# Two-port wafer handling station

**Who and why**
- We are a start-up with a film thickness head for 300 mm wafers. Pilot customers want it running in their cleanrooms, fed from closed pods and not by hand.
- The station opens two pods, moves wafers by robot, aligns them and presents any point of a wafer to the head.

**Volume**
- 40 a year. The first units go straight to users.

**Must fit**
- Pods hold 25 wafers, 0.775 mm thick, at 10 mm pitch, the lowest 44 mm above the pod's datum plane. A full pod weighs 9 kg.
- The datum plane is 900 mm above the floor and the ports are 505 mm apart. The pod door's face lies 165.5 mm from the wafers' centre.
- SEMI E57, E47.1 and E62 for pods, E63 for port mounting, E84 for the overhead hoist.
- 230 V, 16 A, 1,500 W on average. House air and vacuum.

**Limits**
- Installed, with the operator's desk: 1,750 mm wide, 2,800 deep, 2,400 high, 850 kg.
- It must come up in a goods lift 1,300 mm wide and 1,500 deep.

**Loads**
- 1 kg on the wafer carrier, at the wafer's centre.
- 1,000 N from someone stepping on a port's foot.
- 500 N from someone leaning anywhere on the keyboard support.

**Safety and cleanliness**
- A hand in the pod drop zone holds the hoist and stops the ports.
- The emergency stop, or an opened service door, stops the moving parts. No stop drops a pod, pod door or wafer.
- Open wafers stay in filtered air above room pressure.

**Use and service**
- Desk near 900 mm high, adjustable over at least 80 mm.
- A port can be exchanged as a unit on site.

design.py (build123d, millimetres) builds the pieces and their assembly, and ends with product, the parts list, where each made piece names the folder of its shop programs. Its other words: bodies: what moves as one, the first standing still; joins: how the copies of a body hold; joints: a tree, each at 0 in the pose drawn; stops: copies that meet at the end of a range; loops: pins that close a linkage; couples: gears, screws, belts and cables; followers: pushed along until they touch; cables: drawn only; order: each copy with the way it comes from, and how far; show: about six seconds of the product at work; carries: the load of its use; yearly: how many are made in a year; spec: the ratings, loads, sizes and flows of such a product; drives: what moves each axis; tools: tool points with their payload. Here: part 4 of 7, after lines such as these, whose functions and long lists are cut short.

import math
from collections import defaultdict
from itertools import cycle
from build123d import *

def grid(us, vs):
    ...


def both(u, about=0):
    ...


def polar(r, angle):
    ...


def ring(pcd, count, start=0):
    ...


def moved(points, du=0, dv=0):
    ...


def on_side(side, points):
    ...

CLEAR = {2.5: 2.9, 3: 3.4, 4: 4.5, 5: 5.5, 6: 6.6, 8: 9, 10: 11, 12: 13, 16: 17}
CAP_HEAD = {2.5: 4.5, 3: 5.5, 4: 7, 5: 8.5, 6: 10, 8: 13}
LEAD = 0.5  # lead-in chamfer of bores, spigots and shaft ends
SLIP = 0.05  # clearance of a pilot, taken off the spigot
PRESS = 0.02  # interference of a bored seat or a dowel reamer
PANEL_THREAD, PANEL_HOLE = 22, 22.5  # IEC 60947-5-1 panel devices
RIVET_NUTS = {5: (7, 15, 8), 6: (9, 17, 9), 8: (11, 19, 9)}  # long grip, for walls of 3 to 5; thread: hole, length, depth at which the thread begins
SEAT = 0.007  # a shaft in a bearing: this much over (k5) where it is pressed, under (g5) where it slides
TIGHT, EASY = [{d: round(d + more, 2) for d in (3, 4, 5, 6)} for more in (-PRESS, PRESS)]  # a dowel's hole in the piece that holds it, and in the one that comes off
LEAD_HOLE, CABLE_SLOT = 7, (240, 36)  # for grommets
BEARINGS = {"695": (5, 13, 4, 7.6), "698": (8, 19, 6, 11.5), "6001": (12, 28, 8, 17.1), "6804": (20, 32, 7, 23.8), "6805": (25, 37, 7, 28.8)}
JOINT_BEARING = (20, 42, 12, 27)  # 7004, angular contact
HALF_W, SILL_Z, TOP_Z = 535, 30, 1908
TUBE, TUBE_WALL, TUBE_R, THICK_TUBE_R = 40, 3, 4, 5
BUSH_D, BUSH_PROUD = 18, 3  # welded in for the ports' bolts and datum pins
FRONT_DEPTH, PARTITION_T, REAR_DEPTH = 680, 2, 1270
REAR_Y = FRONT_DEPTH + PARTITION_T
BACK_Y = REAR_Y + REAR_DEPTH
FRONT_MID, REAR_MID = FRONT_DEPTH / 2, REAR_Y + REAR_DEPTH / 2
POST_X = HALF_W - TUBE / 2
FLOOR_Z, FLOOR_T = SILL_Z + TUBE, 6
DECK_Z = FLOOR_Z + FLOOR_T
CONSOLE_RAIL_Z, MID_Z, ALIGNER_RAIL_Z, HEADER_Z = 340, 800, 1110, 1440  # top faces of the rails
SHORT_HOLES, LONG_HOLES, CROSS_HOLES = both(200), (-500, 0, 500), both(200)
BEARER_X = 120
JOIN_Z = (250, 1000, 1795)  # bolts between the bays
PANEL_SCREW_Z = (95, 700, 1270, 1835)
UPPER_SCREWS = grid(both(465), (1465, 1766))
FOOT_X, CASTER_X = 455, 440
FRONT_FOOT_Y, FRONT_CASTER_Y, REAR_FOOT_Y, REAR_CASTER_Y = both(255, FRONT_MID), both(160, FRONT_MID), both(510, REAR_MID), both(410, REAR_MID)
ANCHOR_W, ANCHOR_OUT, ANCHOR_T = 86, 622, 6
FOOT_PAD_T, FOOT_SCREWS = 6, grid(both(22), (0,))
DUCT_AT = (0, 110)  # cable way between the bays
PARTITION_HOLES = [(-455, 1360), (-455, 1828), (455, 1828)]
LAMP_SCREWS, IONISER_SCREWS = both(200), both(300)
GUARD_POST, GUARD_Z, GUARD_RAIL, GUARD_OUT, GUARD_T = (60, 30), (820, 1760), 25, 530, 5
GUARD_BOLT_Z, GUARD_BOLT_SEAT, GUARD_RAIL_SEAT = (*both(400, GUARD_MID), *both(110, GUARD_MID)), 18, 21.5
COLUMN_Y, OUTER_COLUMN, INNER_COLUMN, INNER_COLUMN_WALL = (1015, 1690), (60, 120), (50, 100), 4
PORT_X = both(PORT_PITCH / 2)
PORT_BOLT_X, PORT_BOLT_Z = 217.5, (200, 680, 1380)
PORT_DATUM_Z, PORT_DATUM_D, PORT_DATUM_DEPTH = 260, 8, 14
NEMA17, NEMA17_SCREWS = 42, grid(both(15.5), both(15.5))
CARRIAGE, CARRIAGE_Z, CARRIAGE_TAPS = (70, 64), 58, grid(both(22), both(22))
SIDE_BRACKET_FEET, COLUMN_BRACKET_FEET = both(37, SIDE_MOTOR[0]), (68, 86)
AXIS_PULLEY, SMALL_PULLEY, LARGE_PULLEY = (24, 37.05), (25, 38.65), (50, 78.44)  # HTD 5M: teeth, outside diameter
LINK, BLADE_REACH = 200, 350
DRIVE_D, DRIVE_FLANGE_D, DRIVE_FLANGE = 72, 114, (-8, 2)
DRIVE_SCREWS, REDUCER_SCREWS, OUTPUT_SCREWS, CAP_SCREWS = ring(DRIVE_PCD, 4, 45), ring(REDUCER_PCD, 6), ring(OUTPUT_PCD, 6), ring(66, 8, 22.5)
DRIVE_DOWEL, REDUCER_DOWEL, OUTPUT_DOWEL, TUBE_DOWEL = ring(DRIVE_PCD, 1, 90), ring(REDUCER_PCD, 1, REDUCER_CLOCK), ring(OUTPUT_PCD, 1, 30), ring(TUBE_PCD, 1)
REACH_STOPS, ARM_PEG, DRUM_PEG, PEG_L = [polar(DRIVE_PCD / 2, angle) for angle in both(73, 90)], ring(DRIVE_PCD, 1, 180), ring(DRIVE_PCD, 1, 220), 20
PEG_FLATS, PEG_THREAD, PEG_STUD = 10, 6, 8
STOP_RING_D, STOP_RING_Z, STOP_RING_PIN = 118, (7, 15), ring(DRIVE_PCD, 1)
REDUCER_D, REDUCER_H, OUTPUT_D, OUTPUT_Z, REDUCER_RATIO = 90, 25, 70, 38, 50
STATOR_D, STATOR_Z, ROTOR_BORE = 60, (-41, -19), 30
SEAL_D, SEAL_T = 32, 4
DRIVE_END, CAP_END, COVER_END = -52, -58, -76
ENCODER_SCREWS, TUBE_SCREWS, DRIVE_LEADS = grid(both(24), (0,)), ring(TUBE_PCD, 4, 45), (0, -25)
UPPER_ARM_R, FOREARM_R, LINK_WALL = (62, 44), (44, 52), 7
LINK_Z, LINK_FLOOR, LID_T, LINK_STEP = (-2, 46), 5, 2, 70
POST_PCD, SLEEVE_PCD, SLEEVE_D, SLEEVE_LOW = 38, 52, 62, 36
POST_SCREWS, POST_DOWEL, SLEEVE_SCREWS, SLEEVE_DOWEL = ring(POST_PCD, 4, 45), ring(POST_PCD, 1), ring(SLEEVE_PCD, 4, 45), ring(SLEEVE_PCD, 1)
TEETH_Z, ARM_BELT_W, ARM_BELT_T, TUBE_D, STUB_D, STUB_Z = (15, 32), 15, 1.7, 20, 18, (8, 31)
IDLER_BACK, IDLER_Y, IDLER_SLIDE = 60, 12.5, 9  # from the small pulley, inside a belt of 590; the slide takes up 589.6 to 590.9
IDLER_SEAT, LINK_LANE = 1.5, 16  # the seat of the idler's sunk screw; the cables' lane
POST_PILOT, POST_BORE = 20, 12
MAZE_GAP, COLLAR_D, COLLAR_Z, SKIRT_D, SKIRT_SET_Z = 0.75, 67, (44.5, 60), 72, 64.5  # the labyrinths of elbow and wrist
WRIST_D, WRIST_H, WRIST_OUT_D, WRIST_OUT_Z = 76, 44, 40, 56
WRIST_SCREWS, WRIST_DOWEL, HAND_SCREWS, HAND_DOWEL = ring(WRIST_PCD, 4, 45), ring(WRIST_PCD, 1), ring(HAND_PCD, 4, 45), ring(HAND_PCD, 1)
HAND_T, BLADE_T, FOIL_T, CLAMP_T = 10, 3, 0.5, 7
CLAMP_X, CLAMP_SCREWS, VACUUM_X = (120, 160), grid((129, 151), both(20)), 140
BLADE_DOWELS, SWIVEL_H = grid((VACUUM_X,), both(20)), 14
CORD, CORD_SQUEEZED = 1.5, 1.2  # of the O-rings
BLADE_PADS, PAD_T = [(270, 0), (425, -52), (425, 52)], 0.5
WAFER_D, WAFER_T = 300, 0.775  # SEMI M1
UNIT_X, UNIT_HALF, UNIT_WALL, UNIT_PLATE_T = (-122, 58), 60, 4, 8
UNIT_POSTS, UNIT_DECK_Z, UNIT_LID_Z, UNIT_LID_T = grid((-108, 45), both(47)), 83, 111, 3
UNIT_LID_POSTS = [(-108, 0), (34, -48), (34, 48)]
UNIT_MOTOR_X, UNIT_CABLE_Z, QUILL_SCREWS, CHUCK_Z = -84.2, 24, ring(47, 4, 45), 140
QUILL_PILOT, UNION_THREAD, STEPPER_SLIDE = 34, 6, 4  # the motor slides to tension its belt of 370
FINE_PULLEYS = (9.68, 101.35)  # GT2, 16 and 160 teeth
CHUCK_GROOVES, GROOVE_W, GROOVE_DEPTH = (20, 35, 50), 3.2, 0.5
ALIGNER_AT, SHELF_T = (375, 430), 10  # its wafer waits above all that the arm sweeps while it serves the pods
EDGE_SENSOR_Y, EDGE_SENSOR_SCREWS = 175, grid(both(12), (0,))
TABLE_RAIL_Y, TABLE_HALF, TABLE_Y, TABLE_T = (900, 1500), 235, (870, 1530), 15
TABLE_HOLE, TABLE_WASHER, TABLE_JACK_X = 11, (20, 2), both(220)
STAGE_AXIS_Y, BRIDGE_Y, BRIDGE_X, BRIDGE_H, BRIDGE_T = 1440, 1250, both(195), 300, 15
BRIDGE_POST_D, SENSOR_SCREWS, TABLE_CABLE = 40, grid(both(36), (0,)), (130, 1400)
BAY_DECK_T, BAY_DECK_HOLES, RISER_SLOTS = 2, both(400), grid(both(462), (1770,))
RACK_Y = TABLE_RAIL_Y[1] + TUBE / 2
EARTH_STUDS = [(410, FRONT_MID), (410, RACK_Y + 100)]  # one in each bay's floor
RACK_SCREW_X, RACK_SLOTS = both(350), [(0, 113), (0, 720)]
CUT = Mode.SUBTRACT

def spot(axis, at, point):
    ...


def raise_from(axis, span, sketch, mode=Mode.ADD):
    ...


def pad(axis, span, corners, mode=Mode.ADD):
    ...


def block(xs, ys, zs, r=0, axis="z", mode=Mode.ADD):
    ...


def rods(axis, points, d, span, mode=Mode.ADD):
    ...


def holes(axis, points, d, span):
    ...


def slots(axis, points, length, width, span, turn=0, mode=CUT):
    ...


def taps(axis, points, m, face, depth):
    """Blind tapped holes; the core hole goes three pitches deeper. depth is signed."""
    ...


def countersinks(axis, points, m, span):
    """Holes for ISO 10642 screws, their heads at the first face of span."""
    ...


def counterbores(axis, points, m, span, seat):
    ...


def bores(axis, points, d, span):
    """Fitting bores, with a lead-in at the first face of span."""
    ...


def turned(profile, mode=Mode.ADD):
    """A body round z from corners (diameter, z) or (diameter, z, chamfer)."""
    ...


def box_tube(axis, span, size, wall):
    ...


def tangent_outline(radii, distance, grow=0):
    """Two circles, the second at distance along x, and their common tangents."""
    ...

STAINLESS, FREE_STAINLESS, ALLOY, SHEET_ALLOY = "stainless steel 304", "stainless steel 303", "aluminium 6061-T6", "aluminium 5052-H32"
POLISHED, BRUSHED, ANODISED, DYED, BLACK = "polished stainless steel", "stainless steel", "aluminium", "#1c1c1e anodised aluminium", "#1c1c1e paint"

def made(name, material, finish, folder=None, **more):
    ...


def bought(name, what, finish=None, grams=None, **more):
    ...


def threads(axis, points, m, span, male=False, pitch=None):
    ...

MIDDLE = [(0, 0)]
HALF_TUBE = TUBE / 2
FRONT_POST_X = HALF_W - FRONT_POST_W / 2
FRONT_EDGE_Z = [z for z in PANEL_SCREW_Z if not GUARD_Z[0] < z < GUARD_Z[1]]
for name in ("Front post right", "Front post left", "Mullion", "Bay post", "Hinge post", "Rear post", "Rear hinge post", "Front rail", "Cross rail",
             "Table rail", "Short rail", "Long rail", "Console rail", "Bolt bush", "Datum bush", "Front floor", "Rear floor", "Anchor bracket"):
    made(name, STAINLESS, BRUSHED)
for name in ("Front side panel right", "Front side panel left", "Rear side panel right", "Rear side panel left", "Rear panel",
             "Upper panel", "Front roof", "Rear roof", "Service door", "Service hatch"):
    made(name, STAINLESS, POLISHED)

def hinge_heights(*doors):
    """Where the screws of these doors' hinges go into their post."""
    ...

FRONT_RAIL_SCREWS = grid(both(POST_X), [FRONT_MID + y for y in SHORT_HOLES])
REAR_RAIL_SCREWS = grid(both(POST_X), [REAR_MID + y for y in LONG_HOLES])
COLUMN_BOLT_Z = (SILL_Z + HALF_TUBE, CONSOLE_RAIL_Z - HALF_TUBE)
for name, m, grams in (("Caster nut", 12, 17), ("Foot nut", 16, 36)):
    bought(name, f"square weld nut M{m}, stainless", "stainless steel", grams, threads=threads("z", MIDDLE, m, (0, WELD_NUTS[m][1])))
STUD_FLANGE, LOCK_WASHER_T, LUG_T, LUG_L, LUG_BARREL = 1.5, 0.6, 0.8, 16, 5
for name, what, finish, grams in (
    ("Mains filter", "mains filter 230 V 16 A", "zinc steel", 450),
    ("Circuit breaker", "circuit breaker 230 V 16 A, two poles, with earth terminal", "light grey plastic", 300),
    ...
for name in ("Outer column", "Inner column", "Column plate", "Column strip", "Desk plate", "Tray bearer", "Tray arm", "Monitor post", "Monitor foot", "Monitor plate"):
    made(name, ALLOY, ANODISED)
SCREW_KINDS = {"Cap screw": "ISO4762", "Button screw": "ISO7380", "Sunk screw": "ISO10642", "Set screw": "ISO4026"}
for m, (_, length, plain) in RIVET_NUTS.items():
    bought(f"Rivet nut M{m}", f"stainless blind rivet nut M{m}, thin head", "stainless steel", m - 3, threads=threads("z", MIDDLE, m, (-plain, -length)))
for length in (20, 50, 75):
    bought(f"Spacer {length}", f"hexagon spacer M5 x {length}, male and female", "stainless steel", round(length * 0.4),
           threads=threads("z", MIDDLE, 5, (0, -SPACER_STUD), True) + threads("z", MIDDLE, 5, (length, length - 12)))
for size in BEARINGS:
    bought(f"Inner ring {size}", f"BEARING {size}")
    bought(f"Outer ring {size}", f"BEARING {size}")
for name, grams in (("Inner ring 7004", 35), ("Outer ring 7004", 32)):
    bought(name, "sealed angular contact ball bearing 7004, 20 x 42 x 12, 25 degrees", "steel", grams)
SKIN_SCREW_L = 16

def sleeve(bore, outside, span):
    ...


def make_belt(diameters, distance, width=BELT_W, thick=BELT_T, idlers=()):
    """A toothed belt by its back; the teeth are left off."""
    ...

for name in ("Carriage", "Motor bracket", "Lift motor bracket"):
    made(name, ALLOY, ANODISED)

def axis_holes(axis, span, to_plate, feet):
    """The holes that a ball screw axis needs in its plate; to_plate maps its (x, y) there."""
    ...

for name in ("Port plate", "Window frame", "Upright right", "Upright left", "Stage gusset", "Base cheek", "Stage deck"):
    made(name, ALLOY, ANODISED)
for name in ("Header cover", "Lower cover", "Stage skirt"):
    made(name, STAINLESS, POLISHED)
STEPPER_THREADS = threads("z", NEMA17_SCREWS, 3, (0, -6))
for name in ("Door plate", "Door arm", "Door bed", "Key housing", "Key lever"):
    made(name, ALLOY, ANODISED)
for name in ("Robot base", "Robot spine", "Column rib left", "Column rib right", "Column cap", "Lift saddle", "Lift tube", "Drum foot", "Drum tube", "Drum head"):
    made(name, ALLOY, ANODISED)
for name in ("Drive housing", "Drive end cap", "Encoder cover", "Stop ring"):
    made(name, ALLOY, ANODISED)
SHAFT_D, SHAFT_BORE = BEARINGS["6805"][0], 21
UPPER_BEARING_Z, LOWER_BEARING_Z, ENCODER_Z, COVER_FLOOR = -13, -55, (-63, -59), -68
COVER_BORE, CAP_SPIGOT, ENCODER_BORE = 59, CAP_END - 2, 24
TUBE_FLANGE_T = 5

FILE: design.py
def make_encoder_cover():
    with BuildPart() as part:
        turned([(TUBE_D, COVER_END, LEAD), (DRIVE_D - 0.5, COVER_END, LEAD), (DRIVE_D - 0.5, CAP_END, LEAD), (COVER_BORE, CAP_END, LEAD), (COVER_BORE, COVER_FLOOR), (TUBE_D, COVER_FLOOR)])
        holes("z", CAP_SCREWS, CLEAR[3], (COVER_END, CAP_END))
        holes("z", TUBE_SCREWS, 3, (COVER_END, COVER_FLOOR))
        holes("z", TUBE_DOWEL, TIGHT[3], (COVER_END, COVER_FLOOR))
        holes("z", ENCODER_SCREWS, 2.5, (COVER_END, COVER_FLOOR))
        holes("z", [DRIVE_LEADS], LEAD_HOLE, (COVER_END, COVER_FLOOR))
    return part.part


def make_rotor_shaft():
    """Rotor, encoder ring and wave generator are bonded on, with 0.04 of play. It runs right through the reducer's chamber and a seal at each end of it."""
    seat, bonded, lower_shoulder, top = SHAFT_D + SEAT, SHAFT_D - 0.04, LOWER_BEARING_Z + BEARINGS["6805"][2], REDUCER_H + SEAL_T + 3
    rotor_low, collar_top, seat_top = STATOR_Z[0] - 3, UPPER_BEARING_Z - 3, -SEAL_T - 1
    with BuildPart() as part:
        turned([(SHAFT_BORE, ENCODER_Z[0]), (ENCODER_BORE - 0.04, ENCODER_Z[0], 0.3), (ENCODER_BORE - 0.04, ENCODER_Z[1]), (bonded, ENCODER_Z[1]), (bonded, CAP_END + 1),
                (seat, CAP_END + 1), (seat, lower_shoulder), (28, lower_shoulder), (28, rotor_low), (ROTOR_BORE - 0.04, rotor_low, LEAD),
                (ROTOR_BORE - 0.04, STATOR_Z[1] - 2), (33, STATOR_Z[1] - 2), (33, collar_top), (28, collar_top), (28, UPPER_BEARING_Z), (seat, UPPER_BEARING_Z),
                (seat, seat_top), (bonded, seat_top), (bonded, top - 2), (bonded - 1.4, top), (SHAFT_BORE, top)])
    return part.part


def make_shaft_seal():
    """Its back on z = 0, its lip toward the grease."""
    lip = SHAFT_D - 0.3
    with BuildPart() as part:
        turned([(27, 0), (SEAL_D + 0.2, 0, 0.4), (SEAL_D + 0.2, SEAL_T), (30, SEAL_T), (30, 1.2), (28, 1.2), (26.4, 3.4), (lip, 3.4), (lip, 2.6)])
    return part.part


def make_centre_tube():
    """Keeps the cables off the rotor shaft; in the reach drive it also holds the shoulder pulley."""
    low, top, flange = COVER_END - TUBE_FLANGE_T, OUTPUT_Z + STUB_Z[1], (COVER_END - TUBE_FLANGE_T, COVER_END)
    with BuildPart() as part:
        turned([(13, low, 1), (39, low, LEAD), (39, COVER_END), (TUBE_D - 0.02, COVER_END), (TUBE_D - 0.02, top, LEAD), (13, top, 1)])
        holes("z", TUBE_SCREWS, CLEAR[3], flange)
        holes("z", TUBE_DOWEL, EASY[3], flange)
    return part.part


def make_stop_ring():
    """Floats on the turn drive's four screw heads. The drum's peg takes its pin along until the pin's lower end meets a head:
    the turn ends 18 degrees past each end of its range."""
    (low, top), bore = STOP_RING_Z, REDUCER_D + 0.3
    with BuildPart() as part:
        turned([(bore, low, LEAD), (STOP_RING_D, low, LEAD), (STOP_RING_D, top, LEAD), (bore, top, LEAD)])
        holes("z", STOP_RING_PIN, TIGHT[6], STOP_RING_Z)
    return part.part


def make_circular_spline():
    with BuildPart() as part:
        turned([(46, 0), (REDUCER_D - SLIP, 0, LEAD), (REDUCER_D - SLIP, REDUCER_H, LEAD), (OUTPUT_D + 0.04, REDUCER_H), (OUTPUT_D + 0.04, 20.04), (74.06, 20.04), (74.06, 7.96), (46, 7.96)])
        holes("z", REDUCER_SCREWS, CLEAR[3], (0, REDUCER_H))
        holes("z", REDUCER_DOWEL, EASY[3], (0, REDUCER_H))
    return part.part


def make_flexspline():
    with BuildPart() as part:
        turned([(46, 8), (74, 8), (74, 20), (OUTPUT_D - SLIP, 20), (OUTPUT_D - SLIP, OUTPUT_Z, LEAD), (28, OUTPUT_Z),
                (28, REDUCER_H + SEAL_T), (SEAL_D, REDUCER_H + SEAL_T), (SEAL_D, REDUCER_H, LEAD), (46, REDUCER_H)])
        holes("z", OUTPUT_SCREWS, 4, (OUTPUT_Z - 10, OUTPUT_Z))
        holes("z", OUTPUT_DOWEL, EASY[4], (OUTPUT_Z - 9, OUTPUT_Z))
    return part.part


def make_wave_generator():
    return sleeve(SHAFT_D, 45.8, (2, 22))


def make_stator():
    low, top = STATOR_Z
    with BuildPart() as part:
        turned([(39, top + 4), (53, top + 4), (53, top), (STATOR_D - 0.04, top), (STATOR_D - 0.04, low + 4), (56, low + 4), (56, low), (39, low)])
    return part.part


def make_rotor():
    return sleeve(ROTOR_BORE, 38, (STATOR_Z[0] + 4, STATOR_Z[1] - 2))


def make_encoder_ring():
    return sleeve(ENCODER_BORE, 40, ENCODER_Z)


def make_encoder_board():
    with BuildPart() as part:
        turned([(24, COVER_FLOOR), (COVER_BORE - SLIP, COVER_FLOOR), (COVER_BORE - SLIP, COVER_FLOOR + 2), (40, COVER_FLOOR + 2), (40, COVER_FLOOR + 4.5), (24, COVER_FLOOR + 4.5)])
        holes("z", ENCODER_SCREWS, CLEAR[2.5], (COVER_FLOOR, COVER_FLOOR + 2))
        holes("z", [DRIVE_LEADS], LEAD_HOLE, (COVER_FLOOR, COVER_FLOOR + 2))
    return part.part


# ======================================================================================
# Arm: each link along x from its own joint, z = 0 on its seat
# ======================================================================================
for name in ("Upper arm", "Forearm", "Upper arm lid", "Forearm lid", "Lid collar", "Joint skirt", "Joint sleeve", "Wrist housing", "Hand", "Blade clamp"):
    made(name, ALLOY, ANODISED)
POST_THREAD = threads("z", MIDDLE, 20, (LINK_STEP + 0.5, LINK_STEP + 8), True, 1)
made("Elbow post", FREE_STAINLESS, BRUSHED, threads=POST_THREAD)
made("Wrist post", FREE_STAINLESS, BRUSHED, threads=POST_THREAD)
made("Blade", "aluminium 7075-T6", ANODISED)
made("Blade foil", STAINLESS, BRUSHED)
for name, size, mount, grams in (
    ("Shoulder pulley", LARGE_PULLEY, f"keyless taper clamp bush for a shaft of {TUBE_D}, 90 N m", 260),
    ("Post pulley", SMALL_PULLEY, f"keyless taper clamp bush for a shaft of {STUB_D}, 60 N m", 75),
    ("Elbow pulley", SMALL_PULLEY, f"bolt flange with four holes on {SLEEVE_PCD}", 55),
    ("Wrist pulley", LARGE_PULLEY, f"bolt flange with four holes on {SLEEVE_PCD}", 230),
):
    bought(name, f"timing pulley HTD 5M x {ARM_BELT_W}, {size[0]} teeth, flanged on one side, {mount}", ANODISED, grams)
bought("Arm belt", f"polyurethane timing belt HTD 590-5M-{ARM_BELT_W}, steel cords", "black rubber", 37)
bought("Belt idler", f"toothed ball-bearing idler HTD 5M x {ARM_BELT_W}, {SMALL_PULLEY[0]} teeth, on a post with M6 thread", ANODISED, 70, threads=threads("z", MIDDLE, 6, (0, 14)))
bought("Hand swivel", "in-line rotary vacuum union for tube 4, body M8", "chrome", 14, threads=threads("z", MIDDLE, 8, (0, -8), True))
bought("Lock nut", "self-locking bearing nut M20 x 1", "steel", 20, threads=threads("z", MIDDLE, 20, (0, 7), pitch=1))
WRIST_DRIVE = "hollow-shaft servo actuator size 8 with strain wave gear 100:1 and multi-turn absolute encoder, 48 V, 2 N m rated"
bought("Wrist actuator", WRIST_DRIVE, "black paint", 320)
bought("Wrist output", WRIST_DRIVE, "steel", 90, threads=threads("z", HAND_SCREWS, 3, (WRIST_OUT_Z, WRIST_OUT_Z - 7)))
bought("Blade pad", "conductive PEEK vacuum pad 12", "black plastic", 0.1)
bought("Blade seal", "ORING 6x1.5", material="rubber FKM")
bought("Wafer", "silicon wafer 300 x 0.775", "#5a5e6c paint", 128, prop=True)
LID_Z = (LINK_Z[1], LINK_Z[1] + LID_T)
JOINT_BEARING_Z = (SLEEVE_LOW + 2, LINK_STEP - JOINT_BEARING[2])
ELBOW = [(LINK, 0)]


def lid_screws(radii):
    near, far = [r - LINK_WALL / 2 for r in radii]
    square = math.degrees(math.acos((near - far) / LINK))
    ends = [(polar(near, s * square), moved([polar(far, s * square)], LINK)[0]) for s in (-1, 1)]
    sides = [(a[0] + (b[0] - a[0]) * k / 2, a[1] + (b[1] - a[1]) * k / 2) for a, b in ends for k in (0, 1, 2)]
    return sides + [polar(near, 180), moved([polar(far, 30)], LINK)[0]]


def idler_place(large_first):
    """Inside the belt, which so bends one way only and no tighter than on the small pulley. Its screw slides in a sunk slot,
    so the belt is tensioned from under the closed link and nothing stands out there."""
    return (LINK - IDLER_BACK, IDLER_Y) if large_first else (IDLER_BACK, -IDLER_Y)


def make_arm_belt():
    return make_belt((LARGE_PULLEY[1], SMALL_PULLEY[1]), LINK, ARM_BELT_W, ARM_BELT_T, [(*idler_place(True), SMALL_PULLEY[1] / 2)])


def make_near_pulley(size, bore, seat):
    """Flanged below, so that the belt drops over it. Four screws from above draw its bush tight on the shaft."""
    (teeth, outside), (low, top) = size, TEETH_Z
    with BuildPart() as part:
        turned([(bore, seat), (23.5, seat), (23.5, low - 1), (outside + 4, low - 1), (outside + 4, low), (outside, low), (outside, top, LEAD), (bore, top, LEAD)])
        holes("z", ring(outside - 1, teeth), 3, TEETH_Z)
        holes("z", ring(bore + 8, 4), 2.5, (top - 3, top))
    return part.part


def make_far_pulley(size):
    """Flanged above, so that it drops into the belt; its spigot centres it in the joint sleeve."""
    (teeth, outside), (low, top) = size, TEETH_Z
    flange, spigot = max(SLEEVE_D - SLIP, outside + 4), JOINT_BEARING[1] - SLIP
    with BuildPart() as part:
        turned([(27, low), (outside, low, LEAD), (outside, top), (flange, top), (flange, SLEEVE_LOW), (spigot, SLEEVE_LOW), (spigot, SLEEVE_LOW + 1.5, 0.3), (27, SLEEVE_LOW + 1.5)])
        holes("z", ring(outside - 1, teeth), 3, TEETH_Z)
        holes("z", SLEEVE_SCREWS, 9.5, TEETH_Z)
        countersinks("z", SLEEVE_SCREWS, 4, (top, SLEEVE_LOW))
    return part.part

def arm_link(radii, seat_d, screws, large_first):
    low, top = LINK_Z
    raise_from("z", LINK_Z, tangent_outline(radii, LINK))
    raise_from("z", (LINK_FLOOR, top), tangent_outline(radii, LINK, -LINK_WALL), CUT)
    bores("z", MIDDLE, seat_d, (low, 0))
    holes("z", screws, CLEAR[4], (0, LINK_FLOOR))
    bores("z", ELBOW, POST_PILOT, (LINK_FLOOR, 1))
    holes("z", moved(POST_SCREWS, LINK), 4, (low, LINK_FLOOR))
    holes("z", moved(POST_DOWEL, LINK), TIGHT[4], (low, LINK_FLOOR))
    for width, up_to in ((CLEAR[6], LINK_FLOOR), (12.5, IDLER_SEAT)):
        slots("z", [idler_place(large_first)], width + IDLER_SLIDE, width, (low, up_to), 90)
    taps("z", lid_screws(radii), 3, top, -8)


def make_upper_arm():
    with BuildPart() as part:
        arm_link(UPPER_ARM_R, OUTPUT_D, OUTPUT_SCREWS, True)
        holes("z", OUTPUT_DOWEL, TIGHT[4], (0, LINK_FLOOR))
        rods("z", MIDDLE, 40, (LINK_FLOOR, LINK_FLOOR + 4))
        holes("z", MIDDLE, 28.5, (0, LINK_FLOOR + 4))
        holes("z", ARM_PEG, PEG_THREAD, (LINK_Z[0], LINK_FLOOR))
        bores("z", MIDDLE, BEARINGS["6804"][1] - PRESS, (0, BEARINGS["6804"][2]))
    return part.part


def make_forearm():
    with BuildPart() as part:
        arm_link(FOREARM_R, SLEEVE_D, SLEEVE_SCREWS, False)
        holes("z", SLEEVE_DOWEL, EASY[4], (0, LINK_FLOOR))
        holes("z", MIDDLE, 37, (0, LINK_FLOOR))
    return part.part


def arm_lid(radii):
    with BuildPart() as part:
        raise_from("z", LID_Z, tangent_outline(radii, LINK))
        holes("z", ELBOW, COLLAR_D + 0.2, LID_Z)
        holes("z", lid_screws(radii), CLEAR[3], LID_Z)
    return part.part


def make_upper_arm_lid():
    return arm_lid(UPPER_ARM_R)


def make_forearm_lid():
    return arm_lid(FOREARM_R)


def make_lid_collar():
    """Bonded into a lid from below. It rises between the joint's sleeve and its skirt: a labyrinth, in which nothing rubs."""
    (low, top), bore = COLLAR_Z, SLEEVE_D + 2 * MAZE_GAP
    with BuildPart() as part:
        turned([(bore, low, 0.3), (SKIRT_D, low), (SKIRT_D, LID_Z[0]), (COLLAR_D, LID_Z[0]), (COLLAR_D, top, 0.3), (bore, top, 0.3)])
    return part.part


def make_joint_skirt():
    low, top, roof, inside = LID_Z[1] + 1, LINK_STEP + LINK_Z[0], COLLAR_Z[1] + 1, COLLAR_D + 2 * MAZE_GAP
    with BuildPart() as part:
        turned([(inside, low, 0.3), (SKIRT_D, low, 0.3), (SKIRT_D, top, LEAD), (SLEEVE_D, top, LEAD), (SLEEVE_D, roof, LEAD), (inside, roof)])
        holes("x", [(0, SKIRT_SET_Z)], 3, (0, SKIRT_D / 2))
    return part.part


def joint_post(top):
    """Hollow; the cables enter by the notch in its foot. top: the corners above the lock nut's thread."""
    seat, thread, shoulder = JOINT_BEARING[0] - SEAT, (LINK_STEP + 0.5, LINK_STEP + STUB_Z[0]), JOINT_BEARING_Z[0]
    turned([(POST_BORE, 2, LEAD), (POST_PILOT - SLIP, 2, LEAD), (POST_PILOT - SLIP, LINK_FLOOR), (48, LINK_FLOOR, LEAD), (48, 10, LEAD), (25, 10),
            (25, shoulder), (seat, shoulder), (seat, LINK_STEP - 1.5), (18.5, LINK_STEP - 1.5), (18.5, thread[0]), (20, thread[0]), (20, thread[1], 0.7), *top])
    holes("z", POST_SCREWS, CLEAR[4], (LINK_FLOOR, 10))
    holes("z", POST_DOWEL, EASY[4], (LINK_FLOOR, 10))
    block((-25, 0), both(5), (2, 16), mode=CUT)


def make_elbow_post():
    shoulder, top = [LINK_STEP + z for z in STUB_Z]
    with BuildPart() as part:
        joint_post([(STUB_D - 0.02, shoulder), (STUB_D - 0.02, top, LEAD), (POST_BORE, top, 1)])
    return part.part


def make_wrist_post():
    with BuildPart() as part:
        joint_post([(POST_BORE, LINK_STEP + STUB_Z[0], 1)])
    return part.part


def make_joint_sleeve():
    """Its shoulder spreads the two bearings, back to back; the lock nut preloads their inner rings, which slide on the post."""
    seat, shoulder = JOINT_BEARING[1] - PRESS, (JOINT_BEARING_Z[0] + JOINT_BEARING[2], JOINT_BEARING_Z[1])
    with BuildPart() as part:
        turned([(seat, SLEEVE_LOW, LEAD), (SLEEVE_D - SLIP, SLEEVE_LOW, LEAD), (SLEEVE_D - SLIP, LINK_STEP, LEAD), (seat, LINK_STEP, LEAD),
                (seat, shoulder[1]), (37, shoulder[1]), (37, shoulder[0]), (seat, shoulder[0])])
        taps("z", SLEEVE_SCREWS, 4, LINK_STEP, -10)
        taps("z", SLEEVE_SCREWS, 4, SLEEVE_LOW, 10)
        holes("z", SLEEVE_DOWEL, TIGHT[4], (LINK_STEP - 9, LINK_STEP))
    return part.part


def make_lock_nut():
    with BuildPart() as part:
        turned([(20, 0), (26, 0), (32, 2), (32, 7), (20, 7)])
        holes("z", ring(33, 4), 4, (0, 7))
    return part.part


def make_belt_idler():
    (teeth, outside), (low, top) = SMALL_PULLEY, [z - LINK_FLOOR for z in TEETH_Z]
    with BuildPart() as part:
        turned([(0, 14), (6, 14), (6, 0), (20, 0), (20, low), (outside, low, LEAD), (outside, top, LEAD), (0, top)])
        holes("z", ring(outside - 1, teeth), 3, (low, top))
    return part.part


def make_wrist_housing():
    with BuildPart() as part:
        turned([(37, 0), (SLEEVE_D, 0), (SLEEVE_D, -2, LEAD), (WRIST_D, -2, LEAD), (WRIST_D, WRIST_H, LEAD), (62, WRIST_H, LEAD), (62, LINK_FLOOR), (37, LINK_FLOOR)])
        holes("z", SLEEVE_SCREWS, CLEAR[4], (0, LINK_FLOOR))
        holes("z", SLEEVE_DOWEL, EASY[4], (0, LINK_FLOOR))
        taps("z", WRIST_SCREWS, 3, WRIST_H, -9)
        holes("z", WRIST_DOWEL, TIGHT[3], (WRIST_H - 7, WRIST_H))
    return part.part


def make_wrist_actuator():
    top = WRIST_H + 4
    with BuildPart() as part:
        turned([(12.1, 18), (50, 18), (50, WRIST_H - 3), (62 - SLIP, WRIST_H - 3, LEAD), (62 - SLIP, WRIST_H), (WRIST_D, WRIST_H), (WRIST_D, top), (40.04, top),
                (40.04, 44.04), (44.06, 44.04), (44.06, 37.96), (12.1, 37.96)])
        holes("z", WRIST_SCREWS, CLEAR[3], (WRIST_H, top))
        holes("z", WRIST_DOWEL, EASY[3], (WRIST_H, top))
    return part.part


def make_wrist_output():
    with BuildPart() as part:
        turned([(6.2, 19), (12, 19), (12, 38), (44, 38), (44, 44), (WRIST_OUT_D - SLIP, 44), (WRIST_OUT_D - SLIP, WRIST_OUT_Z, LEAD), (6.2, WRIST_OUT_Z)])
        holes("z", HAND_SCREWS, 3, (WRIST_OUT_Z - 7, WRIST_OUT_Z))
        holes("z", HAND_DOWEL, EASY[3], (WRIST_OUT_Z - 7, WRIST_OUT_Z))
    return part.part


BLADE_Z = (HAND_T, HAND_T + BLADE_T)


def make_hand():
    with BuildPart() as part:
        pad("z", (-2, HAND_T), [(-30, -30, 29), (CLAMP_X[1], -30, 4), (CLAMP_X[1], 30, 4), (-30, 30, 29)])
        bores("z", MIDDLE, WRIST_OUT_D, (-2, 0))
        holes("z", MIDDLE, 8, (0, HAND_T))
        holes("z", HAND_DOWEL, TIGHT[3], (0, HAND_T))
        holes("z", BLADE_DOWELS, TIGHT[3], (-2, HAND_T))
        counterbores("z", HAND_SCREWS, 3, (HAND_T, 0), 6)
        holes("z", CLAMP_SCREWS, 3, (-2, HAND_T))
    return part.part


def make_hand_swivel():
    with BuildPart() as part:
        turned([(4, -8), (8, -8, 0.8), (8, 0), (11, 0), (11, SWIVEL_H, 1), (4, SWIVEL_H), (4, SWIVEL_H - 6), (2.5, SWIVEL_H - 6), (2.5, -2), (4, -2)])
    return part.part


def vacuum_way(width):
    """The forked passage from the clamp to the three pads."""
    fork, knee_x = BLADE_PADS[0], 315
    legs = [((VACUUM_X, 0), fork)] + [leg for tip in BLADE_PADS[1:] for leg in ((fork, (knee_x, tip[1])), ((knee_x, tip[1]), tip))]
    with BuildSketch() as sketch:
        for a, b in legs:
            SlotCenterPoint(((a[0] + b[0]) / 2, (a[1] + b[1]) / 2), b, width)
    return sketch.sketch


def make_blade():
    low, tip = BLADE_Z[0], 440
    half = [(CLAMP_X[0], 30, 3), (215, 30, 40), (295, 65, 40), (tip, 65, 10), (tip, 40, 10), (305, 40, 39)]
    with BuildPart() as part:
        pad("z", BLADE_Z, half + [(x, -y, r) for x, y, r in reversed(half)])
        raise_from("z", (low, low + FOIL_T), vacuum_way(10.3), CUT)
        raise_from("z", (low, low + 1.7), vacuum_way(4.2), CUT)
        holes("z", CLAMP_SCREWS, CLEAR[3], BLADE_Z)
        holes("z", BLADE_DOWELS, EASY[3], BLADE_Z)
        holes("z", BLADE_PADS + [(VACUUM_X, 0)], 2.2, BLADE_Z)
    return part.part


def make_blade_foil():
    with BuildPart() as part:
        raise_from("z", (HAND_T, HAND_T + FOIL_T), vacuum_way(10))
    return part.part


def make_blade_clamp():
    thick = (BLADE_Z[1], BLADE_Z[1] + CLAMP_T)
    with BuildPart() as part:
        block(CLAMP_X, both(30), thick, 4)
        holes("z", CLAMP_SCREWS, CLEAR[3], thick)
        holes("z", [(VACUUM_X, 0)], 5, thick)
        holes("z", [(VACUUM_X, 0)], 6 + 2 * CORD, (thick[0], thick[0] + CORD_SQUEEZED))
    return part.part


def make_blade_pad():
    return sleeve(7, 12, (0, PAD_T))


def make_wafer():
    with BuildPart() as part:
        rods("z", MIDDLE, WAFER_D, (0, WAFER_T))
        holes("z", [(WAFER_D / 2 + 0.5, 0)], 3, (0, WAFER_T))
    return part.part


# ======================================================================================
# Spindle unit, one in the aligner and one on the measuring slide
# ======================================================================================
for name in ("Unit base", "Unit deck", "Unit case", "Unit lid", "Quill", "Aligner shelf", "Measuring table", "Bridge post", "Bridge beam"):
    made(name, ALLOY, ANODISED)
SPINDLE_Z, SPINDLE_THREAD_Z, SPINDLE_NOSE = (34, 130), 42.5, 8
made("Spindle", FREE_STAINLESS, BRUSHED, threads=threads("z", MIDDLE, 12, (SPINDLE_Z[0], SPINDLE_THREAD_Z), True, 1))
made("Chuck", "acetal (POM)", "black plastic")
SPINDLE_DRIVE = "NEMA 17 stepper 1.5 A 0.4 N m with encoder"
bought("Spindle motor", SPINDLE_DRIVE, "black paint", 250, threads=STEPPER_THREADS)
bought("Spindle motor shaft", SPINDLE_DRIVE, "steel", 60)
bought("Spindle pulley", "timing pulley GT2, 160 teeth, bore 12", ANODISED, 150, threads=threads("x", [(0, 13)], 4, (12, 6)))
bought("Spindle pinion", "timing pulley GT2, 16 teeth, bore 5", ANODISED, 6, threads=threads("x", [(0, 13)], 3, (6.5, 2.5)))
bought("Spindle belt", "timing belt GT2 370 x 6", "black rubber", 4)
bought("Bearing spacer", "ground bearing spacer sleeve 12 x 16 x 29", "steel", 20)
bought("Spindle nut", "self-locking bearing nut M12 x 1", "steel", 8, threads=threads("z", MIDDLE, 12, (0, 6), pitch=1))
bought("Rotary union", "rotary vacuum union M6 for tube 4", "chrome", 15, threads=threads("z", MIDDLE, 6, (0, -6), True))
bought("Chuck seal", "ORING 8x1.5", material="rubber FKM")
bought("Edge sensor", "CCD line sensor for the wafer's edge, with back light, 24 V", "black paint", 650, threads=threads("z", EDGE_SENSOR_SCREWS, 5, (0, 12)))
bought("Sensor head", "spectral film thickness head with fibre, 24 V", "black paint", 1200)
QUILL_Z = (43, UNIT_DECK_Z + 5)
UNIT_DECK_SPAN = (UNIT_DECK_Z, UNIT_DECK_Z + UNIT_PLATE_T)
SPINDLE_PULLEY_Z, CHUCK_SET_Z = 93, 124


def make_unit_base():
    with BuildPart() as part:
        block(UNIT_X, both(UNIT_HALF), (0, UNIT_PLATE_T), THICK_TUBE_R)
        holes("z", CARRIAGE_TAPS, CLEAR[6], (0, UNIT_PLATE_T))
        holes("z", UNIT_POSTS, 5, (0, UNIT_PLATE_T))
    return part.part


def make_unit_deck():
    inset = UNIT_WALL + 0.4
    with BuildPart() as part:
        block((UNIT_X[0] + inset, UNIT_X[1] - inset), both(UNIT_HALF - inset), UNIT_DECK_SPAN, 4)
        bores("z", MIDDLE, QUILL_PILOT, UNIT_DECK_SPAN)
        holes("z", QUILL_SCREWS, 4, UNIT_DECK_SPAN)
        for points, d, low in ((MIDDLE, 22.4, 0), (NEMA17_SCREWS, CLEAR[3], 0), (NEMA17_SCREWS, CAP_HEAD[3] + 1, 4)):
            slots("z", moved(points, UNIT_MOTOR_X), d + STEPPER_SLIDE, d, (UNIT_DECK_Z + low, UNIT_DECK_SPAN[1]))
        counterbores("z", UNIT_POSTS, 5, UNIT_DECK_SPAN[::-1], UNIT_DECK_Z + 2.5)
        holes("z", UNIT_LID_POSTS, 5, UNIT_DECK_SPAN)
    return part.part


def make_unit_case():
    length = UNIT_X[1] - UNIT_X[0]
    with BuildPart() as part:
        box_tube("z", (UNIT_PLATE_T, UNIT_LID_Z), (length, 2 * UNIT_HALF), UNIT_WALL)
        holes("x", [(0, UNIT_CABLE_Z)], PANEL_HOLE, (-length / 2, 0))
    return part.part


def make_unit_lid():
    thick = (UNIT_LID_Z, UNIT_LID_Z + UNIT_LID_T)
    with BuildPart() as part:
        block(UNIT_X, both(UNIT_HALF), thick, THICK_TUBE_R)
        holes("z", MIDDLE, 14, thick)
        holes("z", UNIT_LID_POSTS, CLEAR[5], thick)
    return part.part


def make_quill():
    (low, top), (_, outside, width, _) = QUILL_Z, BEARINGS["6001"]
    seat, flange = outside - PRESS, UNIT_DECK_Z - 6
    with BuildPart() as part:
        turned([(seat, low, LEAD), (37, low, LEAD), (37, flange), (56, flange, LEAD), (56, UNIT_DECK_Z, LEAD), (QUILL_PILOT - SLIP, UNIT_DECK_Z), (QUILL_PILOT - SLIP, top, LEAD),
                (seat, top, LEAD), (seat, top - width), (24, top - width), (24, low + width), (seat, low + width)])
        holes("z", QUILL_SCREWS, CLEAR[4], (flange, UNIT_DECK_Z))
    return part.part


def make_spindle():
    """It slides into both inner rings; the nut clamps them and their spacer against its shoulder."""
    (low, top), thread, seat, nose = SPINDLE_Z, SPINDLE_THREAD_Z, BEARINGS["6001"][0] - SEAT, SPINDLE_NOSE - SLIP
    with BuildPart() as part:
        turned([(5, low), (12, low, 0.7), (12, thread), (10.5, thread), (10.5, thread + 2), (seat, thread + 2), (seat, QUILL_Z[1]), (16, QUILL_Z[1]), (16, SPINDLE_PULLEY_Z),
                (11.98, SPINDLE_PULLEY_Z), (11.98, top, 0.3), (nose, top), (nose, top + 5, LEAD), (5, top + 5)])
        holes("z", MIDDLE, UNION_THREAD, (low, low + 9))
        block((5.5, 9), both(9), (SPINDLE_PULLEY_Z + 9, top), mode=CUT)
    return part.part


def make_bearing_spacer():
    bore, _, width, _ = BEARINGS["6001"]
    return sleeve(bore + 0.1, 16, (QUILL_Z[0] + width, QUILL_Z[1] - width))


def make_chuck(grooved=True):
    """The wafer lies on one flat face; narrow rings and a cross spread the vacuum."""
    seat, gland, top = SPINDLE_Z[1], SPINDLE_NOSE + 2 * CORD_SQUEEZED, (CHUCK_Z - GROOVE_DEPTH, CHUCK_Z)
    with BuildPart() as part:
        turned([(12, 117, LEAD), (32, 117, LEAD), (32, CHUCK_Z - 8), (60, CHUCK_Z - 8, LEAD), (60, CHUCK_Z, LEAD), (SPINDLE_NOSE, CHUCK_Z),
                (SPINDLE_NOSE, seat + 2), (gland, seat + 2), (gland, seat), (12, seat)])
        holes("x", [(0, CHUCK_SET_Z)], 4, (0, 16))
        if grooved:
            for d in CHUCK_GROOVES:
                turned([(d - GROOVE_W, top[0]), (d + GROOVE_W, top[0]), (d + GROOVE_W, top[1]), (d - GROOVE_W, top[1])], CUT)
            for turn in (0, 90):
                slots("z", MIDDLE, CHUCK_GROOVES[-1] + 1, GROOVE_W, top, turn)
    return part.part


def make_stepper_shaft():
    with BuildPart() as part:
        turned([(0, -32), (22, -32), (22, -8), (5, -8), (5, 26, 0.3), (0, 26)])
        block((2, 4), both(4), (10, 26), mode=CUT)
    return part.part


def fine_pulley(outside, bore, hub, m):
    """Its 2 mm teeth are left off."""
    with BuildPart() as part:
        turned([(bore, 0), (outside + 3, 0), (outside + 3, 1), (outside, 1), (outside, 8), (outside + 3, 8), (outside + 3, 9), (hub, 9), (hub, 16.5), (bore, 16.5)])
        holes("x", [(0, 13)], m, (0, hub / 2))
    return part.part


def make_spindle_pulley():
    return fine_pulley(FINE_PULLEYS[1], 12, 24, 4)


def make_spindle_pinion():
    return fine_pulley(FINE_PULLEYS[0], 5, 13, 3)


def make_spindle_belt():
    return make_belt(FINE_PULLEYS, -UNIT_MOTOR_X, 6, 0.5)


def make_spindle_nut():
    with BuildPart() as part:
        turned([(12, 0), (16.5, 0), (22, 2), (22, 6), (12, 6)])
        holes("z", ring(23, 4), 3, (0, 6))
    return part.part


def make_rotary_union():
    with BuildPart() as part:
        turned([(3, -6), (6, -6), (6, 0), (11, 0), (11, 16, 1), (0, 16), (0, 12), (3, 12)])
    return part.part


SHELF_Z = (ALIGNER_RAIL_Z, ALIGNER_RAIL_Z + SHELF_T)


def make_aligner_shelf():
    """Cut back at the front, where a wafer passes on its way to the right pod."""
    x, y = ALIGNER_AT
    wall, inner, front, back = HALF_W - 4, x - UNIT_X[1], y - UNIT_HALF - 5, y + EDGE_SENSOR_Y + 25
    with BuildPart() as part:
        pad("z", SHELF_Z, [(wall, 120, 3), (wall, back, 3), (x - 30, back, 15), (inner, y + 80, 20), (inner, front, 10), (wall - 100, front, 30), (wall - 45, front - 80, 30), (wall - 45, 120, 10)])
        holes("z", [p for p in FRONT_RAIL_SCREWS if p[0] > 0] + moved(EDGE_SENSOR_SCREWS, x, y + EDGE_SENSOR_Y), CLEAR[5], SHELF_Z)
        holes("z", moved(CARRIAGE_TAPS, x, y), 6, SHELF_Z)
    return part.part


def make_edge_sensor():
    with BuildPart() as part:
        pad("x", both(20), [(-15, 0), (20, 0), (20, CHUCK_Z + 55, 6), (-45, CHUCK_Z + 55, 4), (-45, CHUCK_Z + 22), (-15, CHUCK_Z + 22), (-15, CHUCK_Z - 18), (-45, CHUCK_Z - 18),
                            (-45, CHUCK_Z - 45, 4), (-15, CHUCK_Z - 45)])
        holes("z", EDGE_SENSOR_SCREWS, 5, (0, 12))
    return part.part


TABLE_Z = (MID_Z, MID_Z + TABLE_T)
TABLE_SCREWS, TABLE_JACKS = grid(CROSS_HOLES, TABLE_RAIL_Y), grid(TABLE_JACK_X, TABLE_RAIL_Y)
bought("Table washer", "thick washer 5.3 x 20 x 2", "stainless steel", 5)


def make_measuring_table():
    """It floats 3 each way on its screws, and a jack beside each takes up the welded rails' twist and levels it."""
    with BuildPart() as part:
        block(both(TABLE_HALF), TABLE_Y, TABLE_Z, 10)
        holes("z", TABLE_SCREWS, TABLE_HOLE, TABLE_Z)
        holes("z", TABLE_JACKS, 8, TABLE_Z)
        holes("z", grid(BRIDGE_X, (BRIDGE_Y,)), CLEAR[8], TABLE_Z)
        holes("z", [TABLE_CABLE], 40, TABLE_Z)
        axis_holes("z", TABLE_Z, lambda x, y: (-x, STAGE_AXIS_Y - y), SIDE_BRACKET_FEET)
    return part.part


def make_bridge_post():
    with BuildPart() as part:
        rods("z", MIDDLE, BRIDGE_POST_D, (0, BRIDGE_H))
        taps("z", MIDDLE, 8, 0, 20)
        taps("z", MIDDLE, 8, BRIDGE_H, -20)
    return part.part


def make_bridge_beam():
    with BuildPart() as part:
        block(both(BRIDGE_X[1] + 25), both(45), (0, BRIDGE_T), 15)
        holes("z", MIDDLE, 51, (0, BRIDGE_T))
        holes("z", grid(BRIDGE_X, (0,)), CLEAR[8], (0, BRIDGE_T))
        holes("z", SENSOR_SCREWS, 5, (0, BRIDGE_T))
    return part.part


def make_sensor_head():
    with BuildPart() as part:
        turned([(0, -85), (26, -85), (36, -70), (36, -40), (50, -40), (50, 0), (86, 0), (86, 6), (58, 6), (58, 130, 4), (0, 130)])
        holes("z", SENSOR_SCREWS, CLEAR[5], (0, 6))
    return part.part


# ======================================================================================
# Putting it together: each copy gets its place, its body and its step in the order
# ======================================================================================
WAYS = {"+x": (1, 0, 0), "-x": (-1, 0, 0), "+y": (0, 1, 0), "-y": (0, -1, 0), "+z": (0, 0, 1), "-z": (0, 0, -1)}
FACING = {"+x": Rot(Y=90), "-x": Rot(Y=-90), "+y": Rot(X=-90), "-y": Rot(X=90), "+z": Rot(), "-z": Rot(X=180)}
HERE, HAND_ROOM = Location(), 40
PLACES, BODIES = defaultdict(list), defaultdict(list, frame=[])
JOINS, JOINTS, STOPS, COUPLES, FOLLOWERS, LOOPS, DRIVES, CABLES = [], [], [], [], [], [], [], []


def facing(way, face, point=(0, 0)):
    """A place on a face, with its z looking that way."""
    return Pos(*spot(way[1], face, point)) * FACING[way]


def join(how, first, *others):
    JOINS.extend([first, other, how] for other in others)


class Bench:
    """A frame of reference, a body, and the list of steps that it adds to."""

    def __init__(self, at=HERE, body="frame", steps=None, name=None):
        self.at, self.body, self.steps, self.name = at, body, [] if steps is None else steps, name

    def on(self, at=HERE, body=None):
        return Bench(self.at * at, body or self.body, self.steps, self.name)

    def aside(self, name, at=HERE, body=None):
        return Bench(self.at * at, body or self.body, [], name)

    def point(self, *p):
        return [round(v, 3) for v in (self.at * Pos(*p)).position]

    def way(self, way):
        return [round(v, 6) for v in (self.at * Pos(*WAYS.get(way, way))).position - self.at.position]

    def copy(self, piece, at=HERE, body=None):
        PLACES[piece].append(self.at * at)
        name = f"{piece}-{len(PLACES[piece])}"
        BODIES[body or self.body].append(name)
        return name

    def step(self, names, way, travel=None):
        self.steps.append({"put": list(names), "from": self.way(way), "travel": travel or HAND_ROOM})
        return names

    def then(self, *moves):
        """The last step's way in has further straight moves, each (way, distance), from its place outward."""
        last = self.steps[-1]
        first = last.pop("from"), last.pop("travel")
        last["path"] = [[v * far for v in way] for way, far in (first, *[(self.way(way), far) for way, far in moves])]

    def slide_aside(self, moves):
        """For the last step, these blocks are slid along their rails."""
        self.steps[-1]["aside"] = {name: [v * far for v in self.way("+y")] for name, far in moves.items()}

    def put(self, piece, at=HERE, way="+z", body=None, travel=None):
        return self.step([self.copy(piece, at, body)], way, travel)[0]

    def put_each(self, piece, places, way="+z", body=None, travel=None):
        return self.step([self.copy(piece, at, body) for at in places], way, travel)

    def stand(self, piece, way, face, points, travel=None):
        return self.put_each(piece, [facing(way, face, p) for p in points], way, travel=travel)

    def screws(self, kind, m, length, way, face, points, sunk=0):
        """Set screws, and all screws on moving links, go in with low-outgassing thread lock."""
        piece = f"{kind} screw M{m}x{length}"
        bought(piece, f"{SCREW_KINDS[kind + ' screw']} M{m}x{length}")
        return self.stand(piece, way, face, points, length + sunk + 1)

    def skin_screws(self, way, face, points):
        self.stand("Skin screw", way, face, points, SKIN_SCREW_L + 1)

    def dowels(self, d, length, host, way, face, points, proud):
        piece = f"Dowel {d}x{length}"
        bought(piece, f"ISO2338 {d}x{length}")
        pins = self.stand(piece, way, face + (proud - length) * sum(WAYS[way]), points, length + 1)
        join("press", host, *pins)
        return pins

    def belt(self, piece, at):
        name = self.copy(piece, at)
        self.steps.append({"put": [name], "in_place": "wound"})
        return name

    def bearing(self, size, at, way, inner_body, outer_body):
        return self.step([self.copy(f"Inner ring {size}", at, inner_body), self.copy(f"Outer ring {size}", at, outer_body)], way)

    def fit(self, group, way, travel=None):
        self.steps.append({"group": group.name, "steps": group.steps})
        self.step(["@" + group.name], way, travel)

    def joint(self, name, kind, on, moves, at, way, span=None, **more):
        JOINTS.append({"name": name, "type": kind, "on": on, "moves": moves, "at": self.point(*at), "axis": self.way(way), **({"range": list(span)} if span else {}), **more})

    def via(self, *corners):
        return [(self.body, Vector(self.point(*p))) for p in corners]


def drive(joint, by, rated, peak, speed, **more):
    DRIVES.append({"joint": joint, "by": list(by), "rated": rated, "peak": peak, "speed": speed, **more})


def stop(joint, at, *between):
    STOPS.append({"joint": joint, "at": at, "between": list(between)})


def panel_mount(bench, piece, way, face, points, thick):
    """Panel devices from outside, their nuts from inside."""
    bench.stand(piece, way, face, points, 14)
    inward = {"+": "-", "-": "+"}[way[0]] + way[1]
    bench.stand("Panel nut", inward, face - thick * sum(WAYS[way]), points, 13)


def weld_rails(bench, piece, way, places, *posts):
    names = bench.put_each(piece, places, way, travel=45)
    for name in names:
        join("weld", name, *posts)
    return names


def rivet_nuts(bench, m, tube, way, face, points):
    join("crimp", tube, *bench.stand(f"Rivet nut M{m}", way, face, points, RIVET_NUTS[m][1] + 1))


def grommets(bench, piece, host, way, face, points):
    join("press", host, *bench.stand(piece, way, face, points, 9))


def earth_studs(bench, host, way, face, points):
    join("weld", host, *bench.stand("Earth stud", way, face, points, 5))


def earth_lugs(bench, way, face, points):
    for piece, above in (("Earth lock washer", 0), ("Earth lug", LOCK_WASHER_T), ("Nut M5", LOCK_WASHER_T + LUG_T)):
        bench.stand(piece, way, face + (STUD_FLANGE + above) * sum(WAYS[way]), points, 14)


def weld_floor(bench, piece, way, rails, feet, casters, stud):
    """The floor is welded to the rails that it lies on, since feet and casters carry the frame through it."""
    floor = bench.put(piece, way=way)
    join("weld", floor, *rails, *bench.stand("Foot nut", "+z", DECK_Z, feet), *bench.stand("Caster nut", "+z", DECK_Z, casters))
    earth_studs(bench, floor, "+z", DECK_Z, [stud])
    bench.put_each("Caster", [Pos(*p, FLOOR_Z) for p in casters], "-z", travel=20)


SIDES = ((-1, "-x", "+x"), (1, "+x", "-x"))  # sign, the way out, the way in
FRONT_FEET, REAR_FEET = grid(both(FOOT_X), FRONT_FOOT_Y), grid(both(FOOT_X), REAR_FOOT_Y)


def build_front_frame(machine):
    frame = machine.aside("front frame")
    back, centres = FRONT_DEPTH - HALF_TUBE, lambda *tops: [z - HALF_TUBE for z in tops]
    front = frame.step([frame.copy("Front post left", Pos(-FRONT_POST_X, HALF_TUBE)), frame.copy("Front post right", Pos(FRONT_POST_X, HALF_TUBE))], "+z")
    front_rails = weld_rails(frame, "Front rail", "-y", [Pos(0, HALF_TUBE, z) for z in centres(FLOOR_Z, HEADER_Z, TOP_Z)], *front)
    mullion, = weld_rails(frame, "Mullion", "-y", [Pos(0, HALF_TUBE)], *front_rails[:2])
    for post, x in zip((front[0], mullion, mullion, front[1]), [x for middle in PORT_X for x in both(PORT_BOLT_X, middle)]):
        weld_rails(frame, "Bolt bush", "-y", [facing("-y", 0, (x, z)) for z in PORT_BOLT_Z], post)
    datums = grid(both(PORT_X[1] - PORT_BOLT_X), (PORT_DATUM_Z,))
    datum_bushes = weld_rails(frame, "Datum bush", "-y", [facing("-y", 0, p) for p in datums], mullion)
    rear = frame.step([frame.copy("Hinge post", Pos(-POST_X, back) * Rot(Z=180)), frame.copy("Bay post", Pos(POST_X, back))], "+z")
    rear_rails = weld_rails(frame, "Cross rail", "+y", [Pos(0, back, z) * Rot(Z=180) for z in centres(FLOOR_Z, HEADER_Z, TOP_Z)], *rear)
    side_rails = []
    for k, (side, way, _) in enumerate(SIDES):
        along = lambda z: Pos(side * POST_X, FRONT_MID, z) * Rot(Z=side * 90)
        tops = (FLOOR_Z, HEADER_Z, TOP_Z) + (ALIGNER_RAIL_Z,) * (side > 0)
        side_rails.append(weld_rails(frame, "Short rail", way, [along(z) for z in centres(*tops)], front[k], rear[k]))
    bearers = weld_rails(frame, "Short rail", "+z", [Pos(x, FRONT_MID, SILL_Z + HALF_TUBE) * Rot(Z=90) for x in both(BEARER_X)], front_rails[0], rear_rails[0])
    weld_floor(frame, "Front floor", "+x", [rails[0] for rails in side_rails] + bearers, FRONT_FEET, grid(both(CASTER_X), FRONT_CASTER_Y), EARTH_STUDS[0])
    for bush, at in zip(datum_bushes, datums):
        frame.dowels(PORT_DATUM_D, 24, bush, "-y", -BUSH_PROUD, [at], 12)
    rivet_nuts(frame, 5, front_rails[1], "+y", TUBE, grid(IONISER_SCREWS, centres(HEADER_Z)))
    rivet_nuts(frame, 5, rear_rails[1], "-y", FRONT_DEPTH - TUBE, grid(LAMP_SCREWS, centres(HEADER_Z)))
    rivet_nuts(frame, 5, side_rails[1][-1], "+z", ALIGNER_RAIL_Z, on_side(1, FRONT_RAIL_SCREWS))
    rivet_nuts(frame, 5, rear[0], "-x", -HALF_W, grid((back,), hinge_heights("robot door")))
    for (side, way, _), front_post, rear_post, (_, header, top, *_) in zip(SIDES, front, rear, side_rails):
        rivet_nuts(frame, 5, front_post, "-y", 0, on_side(side, UPPER_SCREWS))
        rivet_nuts(frame, 5, front_post, way, side * HALF_W, grid((HALF_TUBE,), FRONT_EDGE_Z))
        rivet_nuts(frame, 8, front_post, way, side * HALF_W, grid((GUARD_POST[1] / 2,), GUARD_BOLT_Z))
        rivet_nuts(frame, 5, rear_post, way, side * HALF_W, grid((back,), PANEL_SCREW_Z))
        rivet_nuts(frame, 5, header, "+z", HEADER_Z, on_side(side, FRONT_RAIL_SCREWS))
        rivet_nuts(frame, 5, top, "+z", TOP_Z, on_side(side, FRONT_RAIL_SCREWS))
    for k, (x, y) in enumerate(FRONT_FEET):
        foot = frame.aside(f"anchored foot {k + 1}", Pos(x, y) * Rot(Z=180 * (x < 0)))
        foot.put("Anchor bracket")
        foot.put("Levelling foot", Pos(Z=ANCHOR_T))
        foot.screws("Cap", 5, 12, "+z", ANCHOR_T + FOOT_PAD_T, FOOT_SCREWS)
        frame.fit(foot, "-z", 50)
    machine.fit(frame, "+z")

def build_rear_frame(machine):
    frame = machine.aside("rear frame")
    near, far, centres = REAR_Y + HALF_TUBE, BACK_Y - HALF_TUBE, lambda *tops: [z - HALF_TUBE for z in tops]
    front = frame.step([frame.copy("Hinge post", Pos(-POST_X, near) * Rot(Z=180)), frame.copy("Bay post", Pos(POST_X, near))], "+z")
    near_rails = weld_rails(frame, "Cross rail", "-y", [Pos(0, near, z) for z in centres(MID_Z, FLOOR_Z, TOP_Z)], *front)
    rear = frame.step([frame.copy("Rear hinge post", Pos(-POST_X, far) * Rot(Z=90)), frame.copy("Rear post", Pos(POST_X, far))], "+z")
    far_rails = weld_rails(frame, "Cross rail", "+y", [Pos(0, far, z) * Rot(Z=180) for z in centres(MID_Z, FLOOR_Z, TOP_Z)], *rear)
    along = lambda side, z: Pos(side * POST_X, REAR_MID, z) * Rot(Z=-90)
    left = weld_rails(frame, "Long rail", "-x", [along(-1, z) for z in centres(MID_Z, FLOOR_Z, TOP_Z)], front[0], rear[0])
    right = weld_rails(frame, "Long rail", "+x", [along(1, z) for z in centres(MID_Z, TOP_Z)], front[1], rear[1])
    console = weld_rails(frame, "Console rail", "+x", [along(1, z) for z in COLUMN_BOLT_Z], front[1], rear[1])
    table = weld_rails(frame, "Table rail", "+z", [Pos(0, y, MID_Z - HALF_TUBE) for y in TABLE_RAIL_Y], left[0], right[0])
    weld_floor(frame, "Rear floor", "-x", [left[1], console[0]], REAR_FEET, grid(both(CASTER_X), REAR_CASTER_Y), EARTH_STUDS[1])
    frame.put_each("Levelling foot", [Pos(*p) for p in REAR_FEET], "-z", travel=40)
    rivet_nuts(frame, 5, front[0], "-x", -HALF_W, grid((near,), hinge_heights("measuring hatch")))
    rivet_nuts(frame, 5, rear[0], "+y", BACK_Y, grid((-POST_X,), hinge_heights("electrics hatch")))
    for rail, y in ((near_rails[0], near), (far_rails[0], far)):
        rivet_nuts(frame, 5, rail, "+z", MID_Z, grid(CROSS_HOLES, (y,)))
    for (side, way, _), front_post, rear_post, top in zip(SIDES, front, rear, (left[-1], right[-1])):
        rivet_nuts(frame, 5, front_post, way, side * HALF_W, grid((near,), PANEL_SCREW_Z))
        rivet_nuts(frame, 5, rear_post, way, side * HALF_W, grid((far,), PANEL_SCREW_Z))
        rivet_nuts(frame, 5, rear_post, "+y", BACK_Y, grid((side * POST_X,), PANEL_SCREW_Z))
        rivet_nuts(frame, 5, top, "+z", TOP_Z, on_side(side, REAR_RAIL_SCREWS))
    for console_rail, z, table_rail, y in zip(console, COLUMN_BOLT_Z, table, TABLE_RAIL_Y):
        rivet_nuts(frame, 6, console_rail, "+x", HALF_W, grid(COLUMN_Y, (z,)))
        rivet_nuts(frame, 5, table_rail, "+z", MID_Z, grid(CROSS_HOLES + BAY_DECK_HOLES, (y,)))
    rivet_nuts(frame, 5, table[1], "+y", RACK_Y, grid(RACK_SCREW_X, centres(MID_Z)))
    partition = machine.put("Partition", way="+y")
    grommets(machine, "Grommet", partition, "+y", REAR_Y, PARTITION_HOLES)
    grommets(machine, "Slot grommet", partition, "+y", REAR_Y, [DUCT_AT])
    machine.fit(frame, "+y")
    bolts = grid(both(POST_X), JOIN_Z)
    machine.screws("Cap", 8, 90, "+y", REAR_Y + TUBE, bolts)
    machine.stand("Nut M8", "-y", FRONT_DEPTH - TUBE, bolts, 12)
